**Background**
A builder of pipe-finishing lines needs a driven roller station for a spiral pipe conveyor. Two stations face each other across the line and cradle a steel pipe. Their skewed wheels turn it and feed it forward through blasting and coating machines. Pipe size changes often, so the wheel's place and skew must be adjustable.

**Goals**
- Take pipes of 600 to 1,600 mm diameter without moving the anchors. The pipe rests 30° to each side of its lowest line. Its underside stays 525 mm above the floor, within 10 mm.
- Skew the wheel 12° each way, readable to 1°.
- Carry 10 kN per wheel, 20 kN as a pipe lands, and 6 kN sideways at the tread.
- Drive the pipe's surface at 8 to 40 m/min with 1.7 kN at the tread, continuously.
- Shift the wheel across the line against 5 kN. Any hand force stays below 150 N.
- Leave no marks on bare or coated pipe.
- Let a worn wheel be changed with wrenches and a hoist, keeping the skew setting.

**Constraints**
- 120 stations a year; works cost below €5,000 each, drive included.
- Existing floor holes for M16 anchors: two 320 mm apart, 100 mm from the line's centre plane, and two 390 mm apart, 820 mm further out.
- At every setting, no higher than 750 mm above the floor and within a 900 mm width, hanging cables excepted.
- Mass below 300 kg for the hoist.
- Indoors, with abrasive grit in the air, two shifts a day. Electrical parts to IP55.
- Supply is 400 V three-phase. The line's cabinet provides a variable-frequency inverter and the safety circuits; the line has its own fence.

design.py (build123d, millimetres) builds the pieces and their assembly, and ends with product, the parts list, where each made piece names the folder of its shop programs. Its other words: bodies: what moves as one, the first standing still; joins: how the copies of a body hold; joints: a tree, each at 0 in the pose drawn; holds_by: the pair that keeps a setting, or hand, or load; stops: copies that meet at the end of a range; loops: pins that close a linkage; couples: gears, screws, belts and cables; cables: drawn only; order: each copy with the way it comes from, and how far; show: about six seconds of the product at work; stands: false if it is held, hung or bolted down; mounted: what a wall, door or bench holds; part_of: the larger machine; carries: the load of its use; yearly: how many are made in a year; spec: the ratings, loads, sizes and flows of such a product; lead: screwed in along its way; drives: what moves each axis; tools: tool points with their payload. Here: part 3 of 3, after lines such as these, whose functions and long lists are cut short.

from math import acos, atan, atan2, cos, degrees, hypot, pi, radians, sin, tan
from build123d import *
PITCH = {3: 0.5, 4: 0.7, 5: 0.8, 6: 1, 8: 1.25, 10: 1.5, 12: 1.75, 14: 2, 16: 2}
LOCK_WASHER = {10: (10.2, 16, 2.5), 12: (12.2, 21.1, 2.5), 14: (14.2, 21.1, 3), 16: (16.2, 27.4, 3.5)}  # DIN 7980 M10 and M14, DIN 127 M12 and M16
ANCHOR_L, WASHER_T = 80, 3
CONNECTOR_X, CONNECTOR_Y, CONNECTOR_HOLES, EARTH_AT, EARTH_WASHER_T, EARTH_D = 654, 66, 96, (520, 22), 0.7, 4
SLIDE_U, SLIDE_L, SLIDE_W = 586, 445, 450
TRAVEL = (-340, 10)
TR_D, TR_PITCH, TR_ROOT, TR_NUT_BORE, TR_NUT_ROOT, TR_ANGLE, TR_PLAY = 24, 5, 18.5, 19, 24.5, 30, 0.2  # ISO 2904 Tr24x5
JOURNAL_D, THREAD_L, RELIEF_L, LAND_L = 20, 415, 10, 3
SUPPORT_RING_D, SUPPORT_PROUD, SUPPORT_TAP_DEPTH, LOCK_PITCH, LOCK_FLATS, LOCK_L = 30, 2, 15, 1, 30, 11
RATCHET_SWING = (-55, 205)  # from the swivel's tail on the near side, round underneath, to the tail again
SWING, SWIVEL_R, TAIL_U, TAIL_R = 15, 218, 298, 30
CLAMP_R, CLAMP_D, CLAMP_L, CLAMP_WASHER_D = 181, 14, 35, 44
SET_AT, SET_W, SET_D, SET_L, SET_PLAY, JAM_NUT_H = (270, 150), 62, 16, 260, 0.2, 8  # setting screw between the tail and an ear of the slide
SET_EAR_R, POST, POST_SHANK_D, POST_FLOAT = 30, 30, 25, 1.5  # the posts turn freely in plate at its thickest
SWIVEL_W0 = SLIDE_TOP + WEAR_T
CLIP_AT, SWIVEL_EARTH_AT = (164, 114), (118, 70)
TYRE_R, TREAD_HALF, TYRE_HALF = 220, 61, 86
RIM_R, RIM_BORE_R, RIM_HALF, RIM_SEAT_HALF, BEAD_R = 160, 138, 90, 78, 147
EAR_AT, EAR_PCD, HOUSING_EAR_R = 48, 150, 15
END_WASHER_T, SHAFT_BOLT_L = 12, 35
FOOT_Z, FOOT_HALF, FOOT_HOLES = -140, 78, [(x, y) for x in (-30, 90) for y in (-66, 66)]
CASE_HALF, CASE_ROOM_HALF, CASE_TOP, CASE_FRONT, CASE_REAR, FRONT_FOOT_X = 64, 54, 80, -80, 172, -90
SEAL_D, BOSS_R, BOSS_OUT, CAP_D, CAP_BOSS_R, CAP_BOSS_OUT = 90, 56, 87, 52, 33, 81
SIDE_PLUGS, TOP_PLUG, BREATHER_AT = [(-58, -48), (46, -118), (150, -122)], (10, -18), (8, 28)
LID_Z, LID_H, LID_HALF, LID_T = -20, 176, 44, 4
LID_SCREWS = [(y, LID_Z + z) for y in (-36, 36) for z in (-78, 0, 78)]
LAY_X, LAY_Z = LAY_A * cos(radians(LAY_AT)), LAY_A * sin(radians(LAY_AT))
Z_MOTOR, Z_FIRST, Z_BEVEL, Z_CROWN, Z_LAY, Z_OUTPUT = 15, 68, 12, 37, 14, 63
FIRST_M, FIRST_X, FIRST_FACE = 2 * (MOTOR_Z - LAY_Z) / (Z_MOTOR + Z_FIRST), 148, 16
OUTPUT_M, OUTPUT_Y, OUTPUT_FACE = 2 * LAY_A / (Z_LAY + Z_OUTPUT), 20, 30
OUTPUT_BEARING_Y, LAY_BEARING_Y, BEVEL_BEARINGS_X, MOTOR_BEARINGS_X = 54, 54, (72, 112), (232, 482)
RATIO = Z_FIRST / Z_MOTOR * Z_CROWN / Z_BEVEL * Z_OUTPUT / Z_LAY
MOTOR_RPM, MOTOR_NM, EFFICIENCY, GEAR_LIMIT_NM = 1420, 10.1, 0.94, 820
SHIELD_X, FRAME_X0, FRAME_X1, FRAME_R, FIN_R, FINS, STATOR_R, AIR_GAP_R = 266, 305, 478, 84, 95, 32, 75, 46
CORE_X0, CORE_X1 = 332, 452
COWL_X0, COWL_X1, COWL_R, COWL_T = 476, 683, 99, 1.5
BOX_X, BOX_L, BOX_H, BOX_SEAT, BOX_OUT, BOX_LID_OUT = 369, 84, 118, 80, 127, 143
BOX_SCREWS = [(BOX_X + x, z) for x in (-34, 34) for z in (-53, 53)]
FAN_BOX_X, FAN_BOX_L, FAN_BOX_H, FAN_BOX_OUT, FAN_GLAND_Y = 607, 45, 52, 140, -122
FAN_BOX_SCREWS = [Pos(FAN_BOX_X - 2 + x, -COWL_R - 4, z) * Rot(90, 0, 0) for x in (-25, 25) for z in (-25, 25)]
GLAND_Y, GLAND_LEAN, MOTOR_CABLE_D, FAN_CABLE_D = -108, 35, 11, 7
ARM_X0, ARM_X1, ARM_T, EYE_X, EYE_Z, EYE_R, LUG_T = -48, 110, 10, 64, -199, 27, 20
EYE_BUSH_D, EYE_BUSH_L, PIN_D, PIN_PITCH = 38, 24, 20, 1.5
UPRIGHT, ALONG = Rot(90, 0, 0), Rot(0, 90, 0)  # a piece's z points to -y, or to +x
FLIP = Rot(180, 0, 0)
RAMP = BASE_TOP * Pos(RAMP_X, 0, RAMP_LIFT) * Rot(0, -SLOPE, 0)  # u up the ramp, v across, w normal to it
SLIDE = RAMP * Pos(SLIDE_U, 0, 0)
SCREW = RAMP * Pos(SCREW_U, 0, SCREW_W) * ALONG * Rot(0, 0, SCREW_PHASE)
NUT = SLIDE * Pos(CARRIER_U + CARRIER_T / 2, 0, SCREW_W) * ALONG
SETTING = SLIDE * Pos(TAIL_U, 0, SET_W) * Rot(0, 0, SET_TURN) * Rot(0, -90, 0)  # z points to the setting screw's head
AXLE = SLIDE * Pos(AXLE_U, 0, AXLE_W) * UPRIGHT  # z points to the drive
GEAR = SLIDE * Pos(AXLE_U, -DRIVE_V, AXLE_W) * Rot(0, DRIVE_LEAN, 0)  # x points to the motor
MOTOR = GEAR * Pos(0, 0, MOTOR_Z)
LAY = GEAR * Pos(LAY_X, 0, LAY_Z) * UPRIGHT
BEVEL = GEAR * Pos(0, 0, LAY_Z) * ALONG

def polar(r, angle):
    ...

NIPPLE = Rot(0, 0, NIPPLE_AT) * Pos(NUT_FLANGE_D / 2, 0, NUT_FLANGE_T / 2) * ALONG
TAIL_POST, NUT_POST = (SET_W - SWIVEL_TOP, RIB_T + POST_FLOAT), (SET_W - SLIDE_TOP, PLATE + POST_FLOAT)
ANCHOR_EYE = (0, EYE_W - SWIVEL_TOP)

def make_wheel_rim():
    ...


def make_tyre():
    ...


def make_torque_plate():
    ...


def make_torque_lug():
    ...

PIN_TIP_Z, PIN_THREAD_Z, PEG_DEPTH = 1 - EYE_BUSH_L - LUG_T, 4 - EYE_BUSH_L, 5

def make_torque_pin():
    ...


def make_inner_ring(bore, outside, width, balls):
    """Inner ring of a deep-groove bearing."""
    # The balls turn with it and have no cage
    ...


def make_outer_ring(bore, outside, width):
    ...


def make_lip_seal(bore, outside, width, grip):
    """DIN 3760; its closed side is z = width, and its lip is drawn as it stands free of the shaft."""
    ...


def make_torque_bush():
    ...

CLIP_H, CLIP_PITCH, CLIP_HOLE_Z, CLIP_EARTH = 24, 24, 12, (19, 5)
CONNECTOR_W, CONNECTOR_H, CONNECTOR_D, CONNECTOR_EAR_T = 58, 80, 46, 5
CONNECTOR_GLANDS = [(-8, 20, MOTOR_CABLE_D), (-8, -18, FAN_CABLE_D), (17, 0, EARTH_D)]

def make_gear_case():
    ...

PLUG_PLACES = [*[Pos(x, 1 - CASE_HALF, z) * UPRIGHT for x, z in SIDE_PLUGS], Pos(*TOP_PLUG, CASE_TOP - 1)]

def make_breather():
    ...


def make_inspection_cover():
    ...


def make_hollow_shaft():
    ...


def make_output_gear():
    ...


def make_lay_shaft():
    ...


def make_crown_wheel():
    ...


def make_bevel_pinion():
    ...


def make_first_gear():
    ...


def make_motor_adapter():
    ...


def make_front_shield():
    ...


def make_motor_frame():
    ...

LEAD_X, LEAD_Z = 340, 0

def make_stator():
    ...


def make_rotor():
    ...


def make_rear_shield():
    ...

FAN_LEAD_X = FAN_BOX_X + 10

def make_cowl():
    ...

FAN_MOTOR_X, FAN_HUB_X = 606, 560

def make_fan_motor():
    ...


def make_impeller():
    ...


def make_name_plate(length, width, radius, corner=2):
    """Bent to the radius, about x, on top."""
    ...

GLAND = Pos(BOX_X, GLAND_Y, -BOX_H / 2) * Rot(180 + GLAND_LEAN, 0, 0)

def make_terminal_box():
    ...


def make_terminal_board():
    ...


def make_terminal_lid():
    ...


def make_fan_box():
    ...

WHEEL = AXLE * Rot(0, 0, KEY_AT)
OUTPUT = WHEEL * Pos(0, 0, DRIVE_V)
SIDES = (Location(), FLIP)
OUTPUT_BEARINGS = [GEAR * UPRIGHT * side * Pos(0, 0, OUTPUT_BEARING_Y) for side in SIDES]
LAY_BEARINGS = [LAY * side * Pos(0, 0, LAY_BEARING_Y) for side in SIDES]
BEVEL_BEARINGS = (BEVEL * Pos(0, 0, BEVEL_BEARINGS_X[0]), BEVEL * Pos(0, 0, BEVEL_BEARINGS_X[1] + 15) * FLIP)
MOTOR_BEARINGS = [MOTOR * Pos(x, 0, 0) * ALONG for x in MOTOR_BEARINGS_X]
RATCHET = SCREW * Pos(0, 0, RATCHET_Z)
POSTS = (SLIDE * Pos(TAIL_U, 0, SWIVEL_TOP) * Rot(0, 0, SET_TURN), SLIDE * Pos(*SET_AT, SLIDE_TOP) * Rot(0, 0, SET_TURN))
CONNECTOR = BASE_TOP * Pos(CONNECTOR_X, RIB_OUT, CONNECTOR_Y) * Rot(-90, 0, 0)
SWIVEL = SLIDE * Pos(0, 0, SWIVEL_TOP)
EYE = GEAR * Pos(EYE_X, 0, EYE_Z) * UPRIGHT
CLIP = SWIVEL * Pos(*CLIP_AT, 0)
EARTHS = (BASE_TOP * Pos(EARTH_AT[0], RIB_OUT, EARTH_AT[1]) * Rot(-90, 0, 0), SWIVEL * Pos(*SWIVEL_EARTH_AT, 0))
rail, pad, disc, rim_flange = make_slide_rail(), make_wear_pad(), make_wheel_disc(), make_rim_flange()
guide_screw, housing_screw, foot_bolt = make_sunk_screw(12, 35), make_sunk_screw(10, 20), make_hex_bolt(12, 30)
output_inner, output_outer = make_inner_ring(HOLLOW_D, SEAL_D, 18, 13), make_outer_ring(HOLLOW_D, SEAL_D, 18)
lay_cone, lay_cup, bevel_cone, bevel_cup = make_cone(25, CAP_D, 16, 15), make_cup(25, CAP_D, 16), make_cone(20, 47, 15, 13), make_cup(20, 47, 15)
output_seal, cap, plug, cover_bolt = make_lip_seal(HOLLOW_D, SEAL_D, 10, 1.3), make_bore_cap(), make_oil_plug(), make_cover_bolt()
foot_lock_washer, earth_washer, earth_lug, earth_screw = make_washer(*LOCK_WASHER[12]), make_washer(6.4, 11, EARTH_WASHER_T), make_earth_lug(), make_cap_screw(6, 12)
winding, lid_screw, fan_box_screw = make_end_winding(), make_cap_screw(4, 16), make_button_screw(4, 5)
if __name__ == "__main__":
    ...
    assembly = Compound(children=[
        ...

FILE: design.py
        AXLE * make_wheel_rim(),  # Wheel rim-1
        *[AXLE * side * Pos(0, 0, RIM_SEAT_HALF) * rim_flange for side in SIDES],  # Rim flange
        AXLE * make_tyre(),  # Tyre-1
        GEAR * Pos(0, 0, FOOT_Z - ARM_T) * make_torque_plate(),  # Torque plate-1
        EYE * Pos(0, 0, LUG_T / 2) * make_torque_lug(),  # Torque lug-1
        EYE * Pos(0, 0, -EYE_BUSH_L / 2) * make_torque_bush(),  # Torque bush-1
        EYE * Pos(0, 0, EYE_BUSH_L / 2) * make_torque_pin(),  # Torque pin-1
        *[GEAR * Pos(x, y, FOOT_Z - ARM_T) * FLIP * foot_lock_washer for x, y in FOOT_HOLES],  # Foot lock washer
        *[GEAR * Pos(x, y, FOOT_Z - ARM_T - LOCK_WASHER[12][2]) * FLIP * foot_bolt for x, y in FOOT_HOLES],  # Foot bolt
        GEAR * make_gear_case(),  # Gear case-1
        GEAR * Pos(CASE_FRONT, 0, 0) * make_inspection_cover(),  # Inspection cover-1
        *[GEAR * Pos(CASE_FRONT - LID_T, y, z) * Rot(0, -90, 0) * cover_bolt for y, z in LID_SCREWS],  # Inspection bolt
        *[GEAR * place * plug for place in PLUG_PLACES],  # Oil plug
        GEAR * Pos(*BREATHER_AT, CASE_TOP) * make_breather(),  # Breather-1
        *[GEAR * UPRIGHT * side * Pos(0, 0, BOSS_OUT - 10) * output_seal for side in SIDES],  # Output seal
        *[LAY * side * Pos(0, 0, CAP_BOSS_OUT) * cap for side in SIDES],  # Bore cap
        OUTPUT * make_hollow_shaft(),  # Hollow shaft-1
        OUTPUT * Pos(0, 0, -OUTPUT_Y) * make_output_gear(),  # Output gear-1
        *[place * output_outer for place in OUTPUT_BEARINGS],  # Output bearing outer
        *[place * output_inner for place in OUTPUT_BEARINGS],  # Output bearing inner
        LAY * make_lay_shaft(),  # Lay shaft-1
        LAY * make_crown_wheel(),  # Crown wheel-1
        *[place * lay_cup for place in LAY_BEARINGS],  # Lay bearing cup
        *[place * lay_cone for place in LAY_BEARINGS],  # Lay bearing cone
        BEVEL * Pos(0, 0, LAY_X) * make_bevel_pinion(),  # Bevel pinion-1
        BEVEL * Pos(0, 0, FIRST_X) * make_first_gear(),  # First gear-1
        *[place * bevel_cup for place in BEVEL_BEARINGS],  # Bevel bearing cup
        *[place * bevel_cone for place in BEVEL_BEARINGS],  # Bevel bearing cone
        MOTOR * make_motor_adapter(),  # Motor adapter-1
        MOTOR * Pos(222, 0, 0) * ALONG * FLIP * make_lip_seal(25, 40, 8, 0.8),  # Motor seal-1
        MOTOR * make_front_shield(),  # Front shield-1
        MOTOR * make_motor_frame(),  # Motor frame-1
        MOTOR * make_stator(),  # Stator-1
        MOTOR * Pos(CORE_X0 + 16, 0, 0) * Rot(0, 0, 180) * winding,  # End winding-1
        MOTOR * Pos(CORE_X1, 0, 0) * winding,  # End winding-2
        MOTOR * make_rotor(),  # Rotor-1
        MOTOR_BEARINGS[0] * make_outer_ring(25, 62, 17),  # Front bearing outer-1
        MOTOR_BEARINGS[0] * make_inner_ring(25, 62, 17, 7),  # Front bearing inner-1
        MOTOR_BEARINGS[1] * make_outer_ring(25, 52, 15),  # Rear bearing outer-1
        MOTOR_BEARINGS[1] * make_inner_ring(25, 52, 15, 9),  # Rear bearing inner-1
        MOTOR * make_rear_shield(),  # Rear shield-1
        MOTOR * make_cowl(),  # Cowl-1
        MOTOR * make_fan_motor(),  # Fan motor-1
        MOTOR * make_impeller(),  # Impeller-1
        MOTOR * make_terminal_box(),  # Terminal box-1
        MOTOR * Pos(BOX_X + 6, -BOX_SEAT - 3, 16) * UPRIGHT * make_terminal_board(),  # Terminal board-1
        MOTOR * make_terminal_lid(),  # Terminal lid-1
        *[MOTOR * Pos(x, 6 - BOX_LID_OUT, z) * UPRIGHT * lid_screw for x, z in BOX_SCREWS],  # Lid screw
        MOTOR * make_fan_box(),  # Fan box-1
        *[MOTOR * place * fan_box_screw for place in FAN_BOX_SCREWS],  # Fan box screw
        MOTOR * Pos(389, 0, 0) * make_name_plate(80, 42, FIN_R + 0.02),  # Motor plate-1
        MOTOR * Pos(572, 0, 0) * make_name_plate(74, 42, COWL_R),  # Blower plate-1
        MOTOR * Pos(648, 0, 0) * make_name_plate(12, 68, COWL_R),  # Arrow plate-1
        MOTOR * Pos(533, 0, 0) * UPRIGHT * make_name_plate(72, 26, COWL_R, 10),  # Maker plate-1
    ])


# ================================================================== product
def at(frame, x=0, y=0, z=0):
    return [round(v, 3) for v in (frame * Pos(x, y, z)).position]


def way(frame, x, y, z, length=1):
    return [round(length * v, 5) for v in ((frame * Pos(x, y, z)).position - frame.position).normalized()]


def copies(*names):
    """Names of copies: a piece's name, or (name, count)."""
    return [f"{name}-{k + 1}" for name, count in [n if isinstance(n, tuple) else (n, 1) for n in names] for k in range(count)]


def put(names, direction, travel):
    return {"put": names if isinstance(names, list) else [names], "from": direction, "travel": travel}


def made(name, material, finish):
    return {name: {"folder": name.lower().replace(" ", "_"), "material": material, "finish": finish}}


def thread(d, start, end, male=False, pitch=None):
    return {"male": male, "d": d, "pitch": pitch or PITCH[d], "from": list(start), "to": list(end)}


def guided(body, frame, point, direction):
    return [body, at(frame, *point), way(frame, *direction)]


UP, DOWN, UPHILL, DOWNHILL = way(RAMP, 0, 0, 1), way(RAMP, 0, 0, -1), way(RAMP, 1, 0, 0), way(RAMP, -1, 0, 0)
NEAR, FAR, MOTOR_AXIS, UNDER_DRIVE = [0, -1, 0], [0, 1, 0], way(GEAR, 1, 0, 0), way(GEAR, 0, 0, -1)
GREEN, RED, GREY, BLUE, DARK = "#17a80f paint", "#b40a0a paint", "#b2b2b6 paint", "#3f70d2 paint", "#6a6a6a paint"
S235, S355, C45, STAINLESS, BRONZE = "mild steel S235", "structural steel S355", "steel C45", "stainless steel 304", "phosphor bronze"
GEARED_MOTOR = "helical-bevel gearbox size 67, hollow shaft 40, i = 62.9, with motor 400 V 1.5 kW 1420 rpm IP55, thermistors and blower 400 V 40 W"
WHEEL_BEARING = "sealed spherical roller bearing BS2-2210-2RS, 50 x 90 x 28"
SCREW_SUPPORT = "screw support bearing unit FK20, fixed side, 9.5 kN axial"
LEVER_RATCHET = "reversible lever ratchet, 14 square, 100 N m, with tubular handle"
DRIVE_PARTS = {  # body, copies, material, finish, grams each
    "Gear case": ("swivel", 1, "cast iron", GREY, 15900), "Inspection cover": ("swivel", 1, "steel", GREY, 480), "Inspection bolt": ("swivel", 6, "steel", GREY, 5),
    "Oil plug": ("swivel", 4, "steel", "zinc steel", 9), "Breather": ("swivel", 1, "brass", "brass", 22), "Output seal": ("swivel", 2, "rubber NBR", "#0888d0 plastic", 45),
    "Bore cap": ("swivel", 2, "rubber NBR", "#8585b2 plastic", 18), "Hollow shaft": ("wheel", 1, "steel", "steel", 1900), "Output gear": ("wheel", 1, "hardened steel", "steel", 2400),
    "Output bearing outer": ("swivel", 2, "bearing steel", "steel", 190), "Output bearing inner": ("wheel", 2, "bearing steel", "steel", 190),
    "Lay shaft": ("lay shaft", 1, "hardened steel", "steel", 660), "Crown wheel": ("lay shaft", 1, "hardened steel", "steel", 610),
    "Lay bearing cup": ("swivel", 2, "bearing steel", "steel", 55), "Lay bearing cone": ("lay shaft", 2, "bearing steel", "steel", 95),
    "Bevel pinion": ("bevel shaft", 1, "hardened steel", "steel", 290), "First gear": ("bevel shaft", 1, "hardened steel", "steel", 720),
    "Bevel bearing cup": ("swivel", 2, "bearing steel", "steel", 45), "Bevel bearing cone": ("bevel shaft", 2, "bearing steel", "steel", 75),
    "Motor adapter": ("swivel", 1, "cast iron", BLUE, 7500), "Motor seal": ("swivel", 1, "rubber NBR", "black rubber", 10), "Front shield": ("swivel", 1, "cast iron", BLUE, 1500),
    "Motor frame": ("swivel", 1, "aluminium", BLUE, 2850), "Stator": ("swivel", 1, "electrical steel", "steel", 8000), "End winding": ("swivel", 2, "copper", "copper", 600),
    "Rotor": ("rotor", 1, "steel", "steel", 6500), "Front bearing outer": ("swivel", 1, "bearing steel", "steel", 115), "Front bearing inner": ("rotor", 1, "bearing steel", "steel", 115),
    "Rear bearing outer": ("swivel", 1, "bearing steel", "steel", 65), "Rear bearing inner": ("rotor", 1, "bearing steel", "steel", 65),
    "Rear shield": ("swivel", 1, "aluminium", BLUE, 660), "Cowl": ("swivel", 1, "steel", BLUE, 1700), "Fan motor": ("swivel", 1, "aluminium", "dark grey paint", 900),
    "Impeller": ("fan", 1, "PA6-GF30", "black plastic", 550), "Terminal box": ("swivel", 1, "aluminium", BLUE, 260), "Terminal board": ("swivel", 1, "bakelite", "brass", 60),
    "Terminal lid": ("swivel", 1, "aluminium", BLUE, 210), "Lid screw": ("swivel", 4, "steel", BLUE, 2), "Fan box": ("swivel", 1, "aluminium", BLUE, 140),
    "Fan box screw": ("swivel", 4, "steel", BLUE, 1),
    "Motor plate": ("swivel", 1, "aluminium", "#d8d2c4 paint", 10), "Blower plate": ("swivel", 1, "aluminium", "#d8d2c4 paint", 8),
    "Arrow plate": ("swivel", 1, "aluminium", "#e8e8e8 paint", 2), "Maker plate": ("swivel", 1, "aluminium", "#6e6c6c paint", 4)}


def drive_parts(body=None):
    return copies(*[(name, part[1]) for name, part in DRIVE_PARTS.items() if body in (None, part[0])])


pieces = {
    **made("Base plate", S235, GREEN), **made("Near rib", S235, GREEN), **made("Far rib", S235, GREEN), **made("Cross plate", S235, GREEN), **made("Ramp plate", S235, GREEN),
    **made("End plate", S355, "blackened steel"), **made("Lead screw", C45, "blackened steel"), **made("Rule", STAINLESS, "stainless steel"),
    **made("Wear pad", "acetal (POM)", "black plastic"), **made("Tail post", C45, "blackened steel"), **made("Nut post", BRONZE, "bronze"),
    **made("Slide plate", S235, GREEN), **made("Slide rail", C45, DARK), **made("Guide bar", S235, "blackened steel"), **made("Nut carrier", S235, "blackened steel"),
    **made("Lead nut", BRONZE, "bronze"), **made("Pivot pin", C45, "blackened steel"), **made("Wear plate", STAINLESS, "stainless steel"), **made("Swivel scale", STAINLESS, "stainless steel"),
    **made("Swivel plate", S355, GREEN), **made("Pedestal", S355, GREEN), **made("Gusset", S355, GREEN), **made("Short gusset", S355, GREEN), **made("Cross web", S355, GREEN),
    **made("Anchor lug", S355, GREEN), **made("Pointer", "steel DC01", RED),
    **made("Bearing housing", S355, DARK), **made("Bearing cover", C45, DARK), **made("Wheel shaft", C45, "steel"), **made("Spacer", C45, "steel"), **made("End washer", C45, "blackened steel"),
    **made("Wheel hub", S355, RED), **made("Wheel disc", S355, RED), **made("Wheel rim", S355, RED), **made("Rim flange", S355, RED),
    **made("Torque plate", S235, GREEN), **made("Torque lug", S235, GREEN), **made("Torque pin", C45, "zinc steel"),
    "Anchor bolt": {"bought": f"ISO4017 M16x{ANCHOR_L}", "hosted": True}, "Anchor washer": {"bought": "ISO7089 M16"},
    "Lock washer": {"bought": "spring lock washer DIN 127 M16", "material": "spring steel", "finish": "zinc steel", "grams": 9},
    "Rail washer": {"bought": "ISO7089 M10"},
    "Rail lock washer": {"bought": "spring lock washer DIN 7980 M10", "material": "spring steel", "finish": "zinc steel", "grams": 2},
    "Support housing": {"bought": SCREW_SUPPORT, "material": "steel", "finish": "blackened steel", "grams": 900},
    "Support rings": {"bought": SCREW_SUPPORT, "material": "bearing steel 100Cr6", "finish": "steel", "grams": 300},
    "Support nut": {"bought": "bearing lock nut M20x1, 30 square, with set screw", "material": "steel", "finish": "blackened steel", "grams": 45},
    "Ratchet head": {"bought": LEVER_RATCHET, "material": "steel", "finish": GREEN, "grams": 580}, "Ratchet handle": {"bought": LEVER_RATCHET, "material": "steel", "finish": DARK, "grams": 245},
    "Ratchet wheel": {"bought": LEVER_RATCHET, "material": "hardened steel", "finish": "blackened steel", "grams": 260},
    "Grease nipple": {"bought": "grease nipple DIN 71412 A M6", "material": "steel", "finish": "zinc steel", "grams": 3},
    "Keep washer": {"bought": "fender washer M6, 6.4 x 30 x 2", "material": "steel", "finish": "zinc steel", "grams": 11}, "Keep screw": {"bought": "ISO4762 M6x12"},
    "Setting screw": {"bought": f"ISO4017 M{SET_D}x{SET_L}"}, "Setting washer": {"bought": f"ISO7089 M{SET_D}"}, "Jam nut": {"bought": f"ISO4035 M{SET_D}"},
    "Support screw": {"bought": "ISO4762 M6x25"}, "Pad screw": {"bought": "ISO4762 M5x16"}, "Far clamp washer": {"bought": "ISO7089 M14"},
    "Clamp washer": {"bought": "large washer ISO 7093 M14, 15 x 44 x 3", "material": "steel", "finish": "zinc steel", "grams": 32},
    "Clamp lock washer": {"bought": "spring lock washer DIN 7980 M14", "material": "spring steel", "finish": "zinc steel", "grams": 4},
    "Foot lock washer": {"bought": "spring lock washer DIN 127 M12", "material": "spring steel", "finish": "zinc steel", "grams": 4},
    "Shaft lock washer": {"bought": "spring lock washer DIN 127 M16", "material": "spring steel", "finish": "zinc steel", "grams": 9},
    "Earth washer": {"bought": "serrated lock washer DIN 6798 M6", "material": "spring steel", "finish": "zinc steel", "grams": 0.4},
    "Rule screw": {"bought": "ISO7380 M4x10", "finish": "blackened steel"}, "Scale screw": {"bought": "ISO7380 M3x6", "finish": "blackened steel"}, "Pointer screw": {"bought": "ISO7380 M3x6", "finish": RED},
    "Connector screw": {"bought": "ISO4762 M6x16"}, "Earth screw": {"bought": "ISO4762 M6x12"}, "End plate screw": {"bought": "ISO4762 M6x20"}, "Cover screw": {"bought": "ISO4762 M6x16"},
    "Rail screw": {"bought": "ISO4762 M10x35", "finish": "zinc steel"}, "Guide screw": {"bought": "ISO10642 M12x35"}, "Carrier screw": {"bought": "ISO4762 M10x90"}, "Nut screw": {"bought": "ISO4762 M5x25"},
    "Clamp screw": {"bought": f"ISO4762 M{CLAMP_D}x{CLAMP_L}", "finish": "zinc steel"}, "Far clamp bolt": {"bought": f"ISO4017 M{CLAMP_D}x{CLAMP_L}", "finish": "zinc steel"},
    "Housing screw": {"bought": "ISO10642 M10x20", "finish": DARK}, "Cable clamp screw": {"bought": "ISO4762 M6x35"},

    "Shaft bolt": {"bought": f"ISO4017 M16x{SHAFT_BOLT_L}"}, "Foot bolt": {"bought": "ISO4017 M12x30"}, "Rail dowel": {"bought": "ISO2338 8x30"},
    "Hub key": {"bought": "parallel key DIN 6885 A 16 x 10 x 90", "material": "steel C45", "finish": "steel", "grams": 108},
    "Drive key": {"bought": "parallel key DIN 6885 A 12 x 8 x 110", "material": "steel C45", "finish": "steel", "grams": 80},
    "Wheel bearing outer": {"bought": WHEEL_BEARING, "material": "bearing steel 100Cr6", "finish": "steel", "grams": 280},
    "Wheel bearing inner": {"bought": WHEEL_BEARING, "material": "bearing steel 100Cr6", "finish": "steel", "grams": 420},
    "Tyre": {"bought": "smooth solid rubber tread 440 x 172, 2100 kg, vulcanised on the rim", "material": "rubber NR", "finish": "#4e4e4e plastic", "grams": 14500},
    # Two steel sleeves with rubber between them, drawn as one solid
    "Torque bush": {"bought": "rubber-metal bush 20 x 38 x 20/24", "material": "steel", "finish": "black rubber", "grams": 75},
    "Cable clamp": {"bought": "cable clamp for three cables, 11, 7 and 4", "material": "PP", "finish": "black plastic", "grams": 20},
    "Connector box": {"bought": "connector box 500 V 16 A IP65, with terminals, three glands and keyed 10-pole socket", "material": "aluminium", "finish": "#8a8d90 paint", "grams": 320},
    "Earth lug": {"bought": "ring terminal M6, 4 mm2", "material": "copper", "finish": "tin", "grams": 4},
    **{name: {"bought": GEARED_MOTOR, "material": material, "finish": finish, "grams": grams} for name, (_, _, material, finish, grams) in DRIVE_PARTS.items()}}
pieces["Gear case"]["threads"] = [thread(12, (x, y, FOOT_Z), (x, y, FOOT_Z + 24)) for x, y in FOOT_HOLES]
pieces["Support nut"]["threads"] = [thread(JOURNAL_D, (0, 0, 0), (0, 0, LOCK_L), pitch=LOCK_PITCH)]
pieces["Grease nipple"]["threads"] = [thread(6, (0, 0, 0), (0, 0, -5.5), True)]
pieces["Torque pin"]["threads"] = [thread(PIN_D, (0, 0, PIN_TIP_Z), (0, 0, PIN_THREAD_Z), True, PIN_PITCH)]
pieces["Anchor lug"]["threads"] = [thread(PIN_D, (*ANCHOR_EYE, 0), (*ANCHOR_EYE, LUG_T), pitch=PIN_PITCH)]

TURN = 360 / TR_PITCH
SET_SPAN = [hypot(SET_AT[0] - polar(TAIL_U, skew)[0], SET_AT[1] - polar(TAIL_U, skew)[1]) for skew in (-SWING, 0, SWING)]
SET_RANGE = [round((SET_SPAN[1] - span) * 360 / PITCH[SET_D]) for span in SET_SPAN[::2]]
SLACK = 45  # how far the cable loops stand out on the far side
LOOP_Y = SLIDE_W / 2 + 17 + SLACK - CLIP_AT[1]
CROSSING_U, CROSSING_H = 130, 50  # the cables cross between web and high clamp, clear of its key
FAN_CROSSING_H = 60  # there the fan's cable is tied on top of the motor's

product = {
    "name": "Driven skew-roller station",
    "yearly": 120,
    "part_of": "spiral pipe conveyor",
    "stands": False,
    "mounted": copies("Base plate", ("Anchor bolt", 4)),
    "pieces": pieces,
    "bodies": {
        "base": copies("Base plate"),
        "screw": copies("Lead screw", "Support rings", "Support nut", "Ratchet wheel", "Keep washer", "Keep screw"),
        "ratchet": copies("Ratchet head", "Ratchet handle"),
        "slide": copies("Slide plate", ("Wear pad", 6), ("Pad screw", 12), ("Slide rail", 2), ("Rail washer", 8), ("Rail lock washer", 8), ("Rail screw", 8), ("Rail dowel", 2), "Guide bar",
                        ("Guide screw", 4), "Nut carrier", ("Carrier screw", 2), "Lead nut", ("Nut screw", 4), "Grease nipple", "Pivot pin", "Wear plate", "Swivel scale", ("Scale screw", 2),
                        ("Clamp washer", 2), ("Far clamp washer", 2), ("Clamp lock washer", 4), ("Clamp screw", 2), ("Far clamp bolt", 2)),
        "swivel": copies("Swivel plate", ("Pedestal", 2), "Gusset", "Short gusset", "Cross web", "Anchor lug", "Pointer", "Pointer screw", "Cable clamp", "Cable clamp screw", ("Bearing housing", 2),
                         ("Housing screw", 6), ("Wheel bearing outer", 2), "Bearing cover", ("Cover screw", 3), "Torque plate", "Torque lug", "Torque bush", "Torque pin",
                         ("Foot lock washer", 4), ("Foot bolt", 4)) + ["Earth washer-2", "Earth lug-2", "Earth screw-2"] + drive_parts("swivel"),
        "tail post": ["Tail post-1", "Keep washer-2", "Keep screw-2"],
        "nut post": ["Nut post-1", "Keep washer-3", "Keep screw-3"],
        "setting screw": copies("Setting screw", ("Setting washer", 2), ("Jam nut", 2)),
        "wheel": copies("Wheel shaft", "Hub key", "Drive key", "Spacer", "End washer", "Shaft lock washer", "Shaft bolt", "Wheel hub", ("Wheel disc", 2), "Wheel rim", ("Rim flange", 2), "Tyre",
                        ("Wheel bearing inner", 2)) + drive_parts("wheel"),
        **{body: drive_parts(body) for body in ("lay shaft", "bevel shaft", "rotor", "fan")}},
    # All welds are MAG fillets of 6, or of 3 on the rim's flanges. The pedestals are welded with a mandrel in their saddles, the ramp with a block in its slot.
    # The faces that the swivel's clamps squeeze are masked and oiled. Screws without a lock washer go in with medium threadlocker.
    "joins": [
        *[[a, b, "weld"] for a in copies("Near rib", "Far rib") for b in copies("Base plate", "Ramp plate", "Cross plate")], ["Cross plate-1", "Base plate-1", "weld"],
        *[[a, "Swivel plate-1", "weld"] for a in copies(("Pedestal", 2), "Gusset", "Short gusset", "Cross web", "Anchor lug")],
        *[[a, "Pedestal-2", "weld"] for a in copies("Gusset", "Short gusset", "Cross web")], ["Cross web-1", "Pedestal-1", "weld"],
        *[[a, b, "weld"] for a in copies(("Wheel disc", 2)) for b in copies("Wheel hub", "Wheel rim")], *[[a, "Wheel rim-1", "weld"] for a in copies(("Rim flange", 2))],
        ["Torque lug-1", "Torque plate-1", "weld"],
        *[[f"Rail dowel-{k}", f"Slide rail-{k}", "press"] for k in (1, 2)], *[[a, "Wheel shaft-1", "press"] for a in copies(("Wheel bearing inner", 2))],
        ["Pivot pin-1", "Slide plate-1", "press"], ["Torque bush-1", "Torque lug-1", "press"],
        ["Tyre-1", "Wheel rim-1", "glue"]],  # vulcanised on a bonding primer, which sees 0.04 MPa at the torque limit
    "joints": [
        # Raising the loaded slide takes 5 kN on its acetal pads and 11 N m at the screw: 110 N on the ratchet. The thread locks itself, and the pawl holds it too.
        {"name": "lead screw", "type": "hinge", "on": "base", "moves": "screw", "at": at(SCREW), "axis": DOWNHILL, "range": [TURN * end for end in TRAVEL],
         "holds_by": ["Ratchet head-1", "Ratchet wheel-1"]},
        # The ratchet stays on the screw, and is worked to and fro under the slide.
        {"name": "ratchet", "type": "hinge", "on": "base", "moves": "ratchet", "at": at(RATCHET), "axis": UPHILL, "range": list(RATCHET_SWING),
         "holds_by": ["Ratchet head-1", "Ratchet wheel-1"]},
        {"name": "slide", "type": "slide", "on": "base", "moves": "slide", "at": at(SLIDE), "axis": UPHILL, "range": list(TRAVEL), "holds_by": ["Slide rail-1", "Ramp plate-1"]},
        # The far bolts have hexagon heads, so that a torque wrench with a ring head takes them from the side, under the tyre
        # The low screw, under the tyre, is a hold-down: it is set once, to 5 N m with threadlocker, before the wheel goes in, and the plate slides under it.
        {"name": "swivel", "type": "hinge", "on": "slide", "moves": "swivel", "at": at(SLIDE, 0, 0, SWIVEL_W0), "axis": UP, "range": [-SWING, SWING],
         "holds_by": ["Clamp washer-2", "Swivel plate-1"]},
        # The setting screw pushes and pulls the tail, 0.4 degrees a turn, and keeps the swivel from swinging while its clamps are open.
        {"name": "nut post", "type": "hinge", "on": "slide", "moves": "nut post", "at": at(POSTS[1]), "axis": UP},
        {"name": "setting screw", "type": "screw", "on": "nut post", "moves": "setting screw", "at": at(POSTS[1], 0, 0, NUT_POST[0]), "axis": way(SETTING, 0, 0, -1),
         "pitch": PITCH[SET_D], "range": SET_RANGE},
        {"name": "tail post", "type": "hinge", "on": "swivel", "moves": "tail post", "at": at(POSTS[0]), "axis": UP},
        {"name": "wheel", "type": "hinge", "on": "swivel", "moves": "wheel", "at": at(AXLE), "axis": FAR},
        {"name": "lay shaft", "type": "hinge", "on": "swivel", "moves": "lay shaft", "at": at(LAY), "axis": FAR},
        {"name": "bevel shaft", "type": "hinge", "on": "swivel", "moves": "bevel shaft", "at": at(BEVEL, 0, 0, BEVEL_BEARINGS_X[1]), "axis": MOTOR_AXIS},
        {"name": "rotor", "type": "hinge", "on": "swivel", "moves": "rotor", "at": at(MOTOR, CORE_X1), "axis": MOTOR_AXIS},
        {"name": "fan", "type": "hinge", "on": "swivel", "moves": "fan", "at": at(MOTOR, FAN_MOTOR_X), "axis": MOTOR_AXIS}],
    "loops": [{"between": ["setting screw", "tail post"], "at": at(SETTING, 0, 0, side * (POST / 2 - 3)), "axis": way(SETTING, 0, 0, -1)} for side in (-1, 1)],  # both ends of the post's bore
    "stops": [*[{"joint": "slide", "at": end, "between": ["Guide bar-1", "Ramp plate-1"]} for end in TRAVEL],
              *[{"joint": "swivel", "at": end, "between": ["Swivel plate-1", "Clamp screw-1"]} for end in (-SWING, SWING)]],
    "couples": [
        {"follows": "slide", "drive": "lead screw", "ratio": 1 / TURN, "between": ["Lead nut-1", "Lead screw-1"]},
        {"follows": "lay shaft", "drive": "wheel", "ratio": -Z_OUTPUT / Z_LAY, "between": ["Lay shaft-1", "Output gear-1"]},
        {"follows": "bevel shaft", "drive": "lay shaft", "ratio": Z_CROWN / Z_BEVEL, "between": ["Bevel pinion-1", "Crown wheel-1"]},
        {"follows": "rotor", "drive": "bevel shaft", "ratio": -Z_FIRST / Z_MOTOR, "between": ["Rotor-1", "First gear-1"]}],
    "drives": [
        # At 50 Hz; the inverter runs it from 5 to 35 rpm, and limits its torque to the gear unit's.
        {"joint": "wheel", "by": ["Stator-1", "Rotor-1"], "rated": round(MOTOR_NM * RATIO * EFFICIENCY), "peak": GEAR_LIMIT_NM, "speed": round(6 * MOTOR_RPM / RATIO), "brake": False},
        {"joint": "fan", "by": ["Fan motor-1", "Impeller-1"], "rated": 0.14, "peak": 0.25, "speed": 6 * 2700, "brake": False}],
    # Fuses, inverter, motor-protective breaker and safety relay stand in the line's cabinet; one plug brings all rails to the connector box.
    # Rail 1: 10 A fuses and inverter, 3 x 0-400 V, 3.6 A, 5.5 A at the torque limit -> wheel motor, by the screened 11 mm cable, 4G1.5 + 2 x 0.75 mm2.
    # Rail 2: mains through a breaker set to 0.16 A and a contactor, 3 x 400 V 50 Hz, 0.15 A -> blower, by the 7 mm cable, 4G0.75 mm2.
    # Winding thermistors, 2.5 V -> the inverter's PTC input, by the pair in the 11 mm cable. There is no brake and no encoder.
    # The line's stop buttons open the inverter's safe-torque-off input. The wheel has no guard of its own: it runs inside the line's fence.
    # Earth: the green-yellow cores to both motors, and 4 mm2 leads to base and swivel on bare metal; the clamp screws bond the slide.
    # From the swivel to the base each cable hangs in a loop about 80 longer than the ends of slide and swivel ask. The ties along the motor are left out
    "cables": [
        {"d": MOTOR_CABLE_D, "finish": "black rubber", "through": [
            guided("swivel", MOTOR, (BOX_X, -111, -2), (0, -0.2, -1)), guided("swivel", MOTOR * GLAND, (0, 0, -8), (0, 0, 1)), guided("swivel", MOTOR * GLAND, (0, 0, 22), (0, 0, 1)),
            guided("swivel", MOTOR, (BOX_X + 14, -25, -103), (0.1, 1, 0)), guided("swivel", SWIVEL, (CROSSING_U, -10, CROSSING_H), (0, 1, -0.2)),
            guided("swivel", CLIP, (-CLIP_PITCH / 2, -14, CLIP_HOLE_Z), (0, 1, 0)), guided("swivel", CLIP, (-CLIP_PITCH / 2, 14, CLIP_HOLE_Z), (0, 1, 0)),
            guided("swivel", CLIP, (-CLIP_PITCH / 2 - 6, LOOP_Y, CLIP_HOLE_Z + 6), (0, 1, 0)),
            guided("base", CONNECTOR, (*CONNECTOR_GLANDS[0][:2], CONNECTOR_D + 30 + SLACK), (0, 0, -1)), guided("base", CONNECTOR, (*CONNECTOR_GLANDS[0][:2], 15), (0, 0, -1))]},
        {"d": FAN_CABLE_D, "finish": "black rubber", "through": [
            guided("swivel", MOTOR, (FAN_BOX_X, FAN_GLAND_Y, -1), (0, 0, -1)), guided("swivel", MOTOR, (FAN_BOX_X, FAN_GLAND_Y, -57), (0, 0, -1)),
            guided("swivel", MOTOR, (FAN_BOX_X, -98, -81), (0, 1, 0)), guided("swivel", MOTOR, (FAN_BOX_X, -20, -102), (0, 1, -0.2)),
            guided("swivel", MOTOR, (FAN_BOX_X - 60, 45, -94), (-1, 0.2, 0.1)), guided("swivel", MOTOR, (BOX_X + 60, 60, -88), (-1, 0.4, -0.1)),
            guided("swivel", SWIVEL, (CROSSING_U, 10, FAN_CROSSING_H), (0, 1, -0.2)),
            guided("swivel", CLIP, (CLIP_PITCH / 2, -14, CLIP_HOLE_Z), (0, 1, 0)), guided("swivel", CLIP, (CLIP_PITCH / 2, 14, CLIP_HOLE_Z), (0, 1, 0)),
            guided("swivel", CLIP, (CLIP_PITCH / 2 - 16, LOOP_Y, CLIP_HOLE_Z + 6), (0, 1, 0)),
            guided("base", CONNECTOR, (*CONNECTOR_GLANDS[1][:2], CONNECTOR_D + 30 + SLACK), (0, 0, -1)), guided("base", CONNECTOR, (*CONNECTOR_GLANDS[1][:2], 15), (0, 0, -1))]},
        {"d": 4, "finish": "red plastic", "through": [  # winding and thermistor leads
            guided("swivel", MOTOR, (LEAD_X, -STATOR_R + 9, LEAD_Z), (0, -1, 0)), guided("swivel", MOTOR, (LEAD_X, -BOX_SEAT - 6, LEAD_Z), (0, -1, 0)),
            guided("swivel", MOTOR, (BOX_X - 5, -BOX_SEAT - 22, LEAD_Z), (1, 0, 0))]},
        {"d": 4, "finish": "black rubber", "through": [  # blower leads
            guided("swivel", MOTOR, (FAN_LEAD_X, -36, 0), (0, -1, 0)), guided("swivel", MOTOR, (FAN_LEAD_X, -COWL_R - 14, 0), (0, -1, 0))]},
        {"d": EARTH_D, "finish": "#b8c820 plastic", "through": [  # earth lead
            guided("base", EARTHS[0], (22, 0, 4), (1, 0, 0)), guided("base", CONNECTOR, (-CONNECTOR_W / 2 - 6, -16, 10), (1, 0, 0)), guided("base", CONNECTOR, (-15, -16, 10), (1, 0, 0))]},
        {"d": EARTH_D, "finish": "#b8c820 plastic", "through": [  # earth loop to the swivel
            guided("swivel", EARTHS[1], (22, 0, 4), (1, 0, 0)), guided("swivel", CLIP, (CLIP_EARTH[0], -14, CLIP_EARTH[1]), (0, 1, 0)),
            guided("swivel", CLIP, (CLIP_EARTH[0], 14, CLIP_EARTH[1]), (0, 1, 0)), guided("swivel", CLIP, (CLIP_EARTH[0] - 12, LOOP_Y, CLIP_HOLE_Z + 6), (0, 1, 0)),
            guided("base", CONNECTOR, (*CONNECTOR_GLANDS[2][:2], CONNECTOR_D + 30 + SLACK), (0, 0, -1)), guided("base", CONNECTOR, (*CONNECTOR_GLANDS[2][:2], 15), (0, 0, -1))]}],
    "order": [
        {"put": ["Base plate-1"]}, put("Cross plate-1", [0, 0, 1], 30), put("Near rib-1", [0, 0, 1], 130), put("Far rib-1", [0, 0, 1], 130), put("Ramp plate-1", UP, 40),
        put("Rule-1", NEAR, 40), put(copies(("Rule screw", 2)), NEAR, 30),
        put("Connector box-1", FAR, 40), put(copies(("Connector screw", 2)), FAR, 30), *[put(f"{name}-1", FAR, 70) for name in ("Earth washer", "Earth lug", "Earth screw")],
        {"group": "guide", "steps": [{"put": ["Guide bar-1"]}, put("Nut carrier-1", DOWN, 20), put(copies(("Carrier screw", 2)), DOWN, 100),
                                     put("Lead nut-1", UPHILL, 70), put(copies(("Nut screw", 4)), UPHILL, 30)]},
        {"group": "slide", "steps": [{"put": ["Slide plate-1"]}, put("Pivot pin-1", UP, 30), put(copies(("Wear pad", 6)), DOWN, 20), put(copies(("Pad screw", 12)), DOWN, 30),
                                     put("@guide", DOWN, 30), put(copies(("Guide screw", 4)), UP, 40), put("Swivel scale-1", UP, 20), put(copies(("Scale screw", 2)), UP, 20)]},
        put("@slide", UP, 130),  # its nut passes through the slot; it rests against the low stop until the lead screw is in
        *[step for k in (1, 2) for step in ({"group": f"rail {k}", "steps": [{"put": [f"Slide rail-{k}"]}, put(f"Rail dowel-{k}", UP, 35)]},
                                            {"put": [f"@rail {k}"], "path": [way(RAMP, 0, 0, -1, 18), [0, 100 * k - 150, 0]]})],
        put(copies(("Rail washer", 8)), UP, 20), put(copies(("Rail lock washer", 8)), UP, 20), put(copies(("Rail screw", 8)), UP, 55),
        put("Grease nipple-1", way(NUT * NIPPLE, 0, 0, 1), 170),
        {**put("Lead screw-1", UPHILL, 500), "lead": TR_PITCH, "at": at(SCREW)},
        {"group": "end plate", "steps": [{"put": ["End plate-1"]}, put(copies("Support housing", "Support rings"), DOWNHILL, 40), put(copies(("Support screw", 4)), DOWNHILL, 40)]},
        put("@end plate", UPHILL, 130), put(copies(("End plate screw", 4)), UPHILL, 40), put("Support nut-1", UPHILL, 70),
        put(copies("Ratchet head", "Ratchet handle", "Ratchet wheel"), UPHILL, 45), put("Keep washer-1", UPHILL, 20), put("Keep screw-1", UPHILL, 20),
        put("Wear plate-1", UP, 30),
        {"group": "swivel", "steps": [{"put": ["Swivel plate-1"]}, put("Anchor lug-1", UP, 20), put("Pedestal-2", UP, 20), put(copies("Gusset", "Short gusset"), UP, 20),
                                      put("Cross web-1", UP, 20), put("Pedestal-1", UP, 20)]},
        put("@swivel", UP, 40), put(copies(("Clamp washer", 2), ("Far clamp washer", 2)), UP, 20), put(copies(("Clamp lock washer", 4)), UP, 20),
        put(copies(("Clamp screw", 2), ("Far clamp bolt", 2)), UP, 40),
        {"group": "setting", "steps": [{"put": ["Setting screw-1"]},
                                       *[put(name, way(SETTING, 0, 0, -1), SET_L + 5) for name in ("Setting washer-1", "Tail post-1", "Setting washer-2", "Jam nut-1", "Jam nut-2", "Nut post-1")]]},
        put("@setting", UP, 40), put(["Keep washer-2", "Keep washer-3"], DOWN, 20), put(["Keep screw-2", "Keep screw-3"], DOWN, 20),
        put("Pointer-1", UP, 30), put("Pointer screw-1", UP, 20), put("Cable clamp-1", UP, 30), put("Cable clamp screw-1", UP, 40),
        *[put(f"{name}-2", UP, 40) for name in ("Earth washer", "Earth lug", "Earth screw")],
        {"group": "wheel", "steps": [{"put": ["Wheel rim-1"]}, put("Rim flange-1", NEAR, 20), put("Rim flange-2", FAR, 20), put("Wheel disc-2", FAR, 40), put("Wheel hub-1", NEAR, 180),
                                     put("Wheel disc-1", NEAR, 40), put("Tyre-1", FAR, 190)]},  # not pushed on: raw strip is wound on the primed rim and cured there
        *[{"group": f"bearing {k}", "steps": [{"put": [f"Bearing housing-{k}"]}, put([f"Wheel bearing outer-{k}", f"Wheel bearing inner-{k}"], side, 50)]} for k, side in ((1, NEAR), (2, FAR))],
        # Wheel, shaft and bearings are built up on the bench, and go into the saddles as one.
        {"group": "wheel set", "steps": [{"put": ["Wheel shaft-1"]}, put("@bearing 1", NEAR, 230), put(copies("Hub key", "Drive key"), way(WHEEL, 1, 0, 0), 20), put("@wheel", FAR, 230),
                                         put("Spacer-1", FAR, 50), put("@bearing 2", FAR, 50), put("End washer-1", FAR, 30), put("Shaft lock washer-1", FAR, 30), put("Shaft bolt-1", FAR, 40),
                                         put("Bearing cover-1", FAR, 40), put(copies(("Cover screw", 3)), FAR, 30)]},
        put("@wheel set", way(AXLE, *polar(1, EAR_AT + 60), 0), 330), put([f"Housing screw-{k}" for k in (4, 5, 6)], FAR, 30), put(copies(("Housing screw", 3)), NEAR, 30),
        {"group": "torque arm", "steps": [{"put": ["Torque plate-1"]}, put("Torque lug-1", UNDER_DRIVE, 20), put("Torque bush-1", NEAR, 30)]},
        {"group": "drive", "steps": [{"put": drive_parts()}, put("@torque arm", UNDER_DRIVE, 20), put(copies(("Foot lock washer", 4)), UNDER_DRIVE, 40),
                                     put(copies(("Foot bolt", 4)), UNDER_DRIVE, 40)]},
        put("@drive", NEAR, 220), put("Torque pin-1", NEAR, 110),
        *[{"put": [f"{name}-{k}", f"{name}-{k + 2}"], "path": [[0, 0, ANCHOR_L + 5], [0, side * 220, 0]]}
          for name in ("Anchor washer", "Lock washer", "Anchor bolt") for k, side in ((1, -1), (2, 1))]],
    "show": [{"move": {"ratchet": 60}, "seconds": 0.3}, {"move": {"ratchet": 0, "lead screw": -60}, "seconds": 0.3}, {"move": {"lead screw": -250 * TURN}, "seconds": 1.5},
             {"move": {"setting screw": 0.8 * SET_RANGE[1]}, "seconds": 1}, {"move": {"wheel": 400, "fan": 7200}, "seconds": 3, "steady": True}, {"move": {"setting screw": 0, "lead screw": 0}, "seconds": 1.5}],
    "tools": [{"on": "Tyre-1", "at": at(AXLE), "payload_kg": 1000}],
    "carries": [{"on": ["Tyre-1"], "newtons": 10000}],
    "spec": {"grams": 245000,
             "volts": 400, "watts": 1500, "ip": 55,
             "work": [{"drive": "lead screw", "by": "arm", "out": "slide", "travel": TRAVEL[1] - TRAVEL[0], "newtons": 5000}],
             "loads": [{"on": "Tyre-1", "newtons": 10000, "way": DOWN, "at": at(AXLE, 0, TYRE_R)}, {"joint": "slide", "newtons": 5000}]},
}
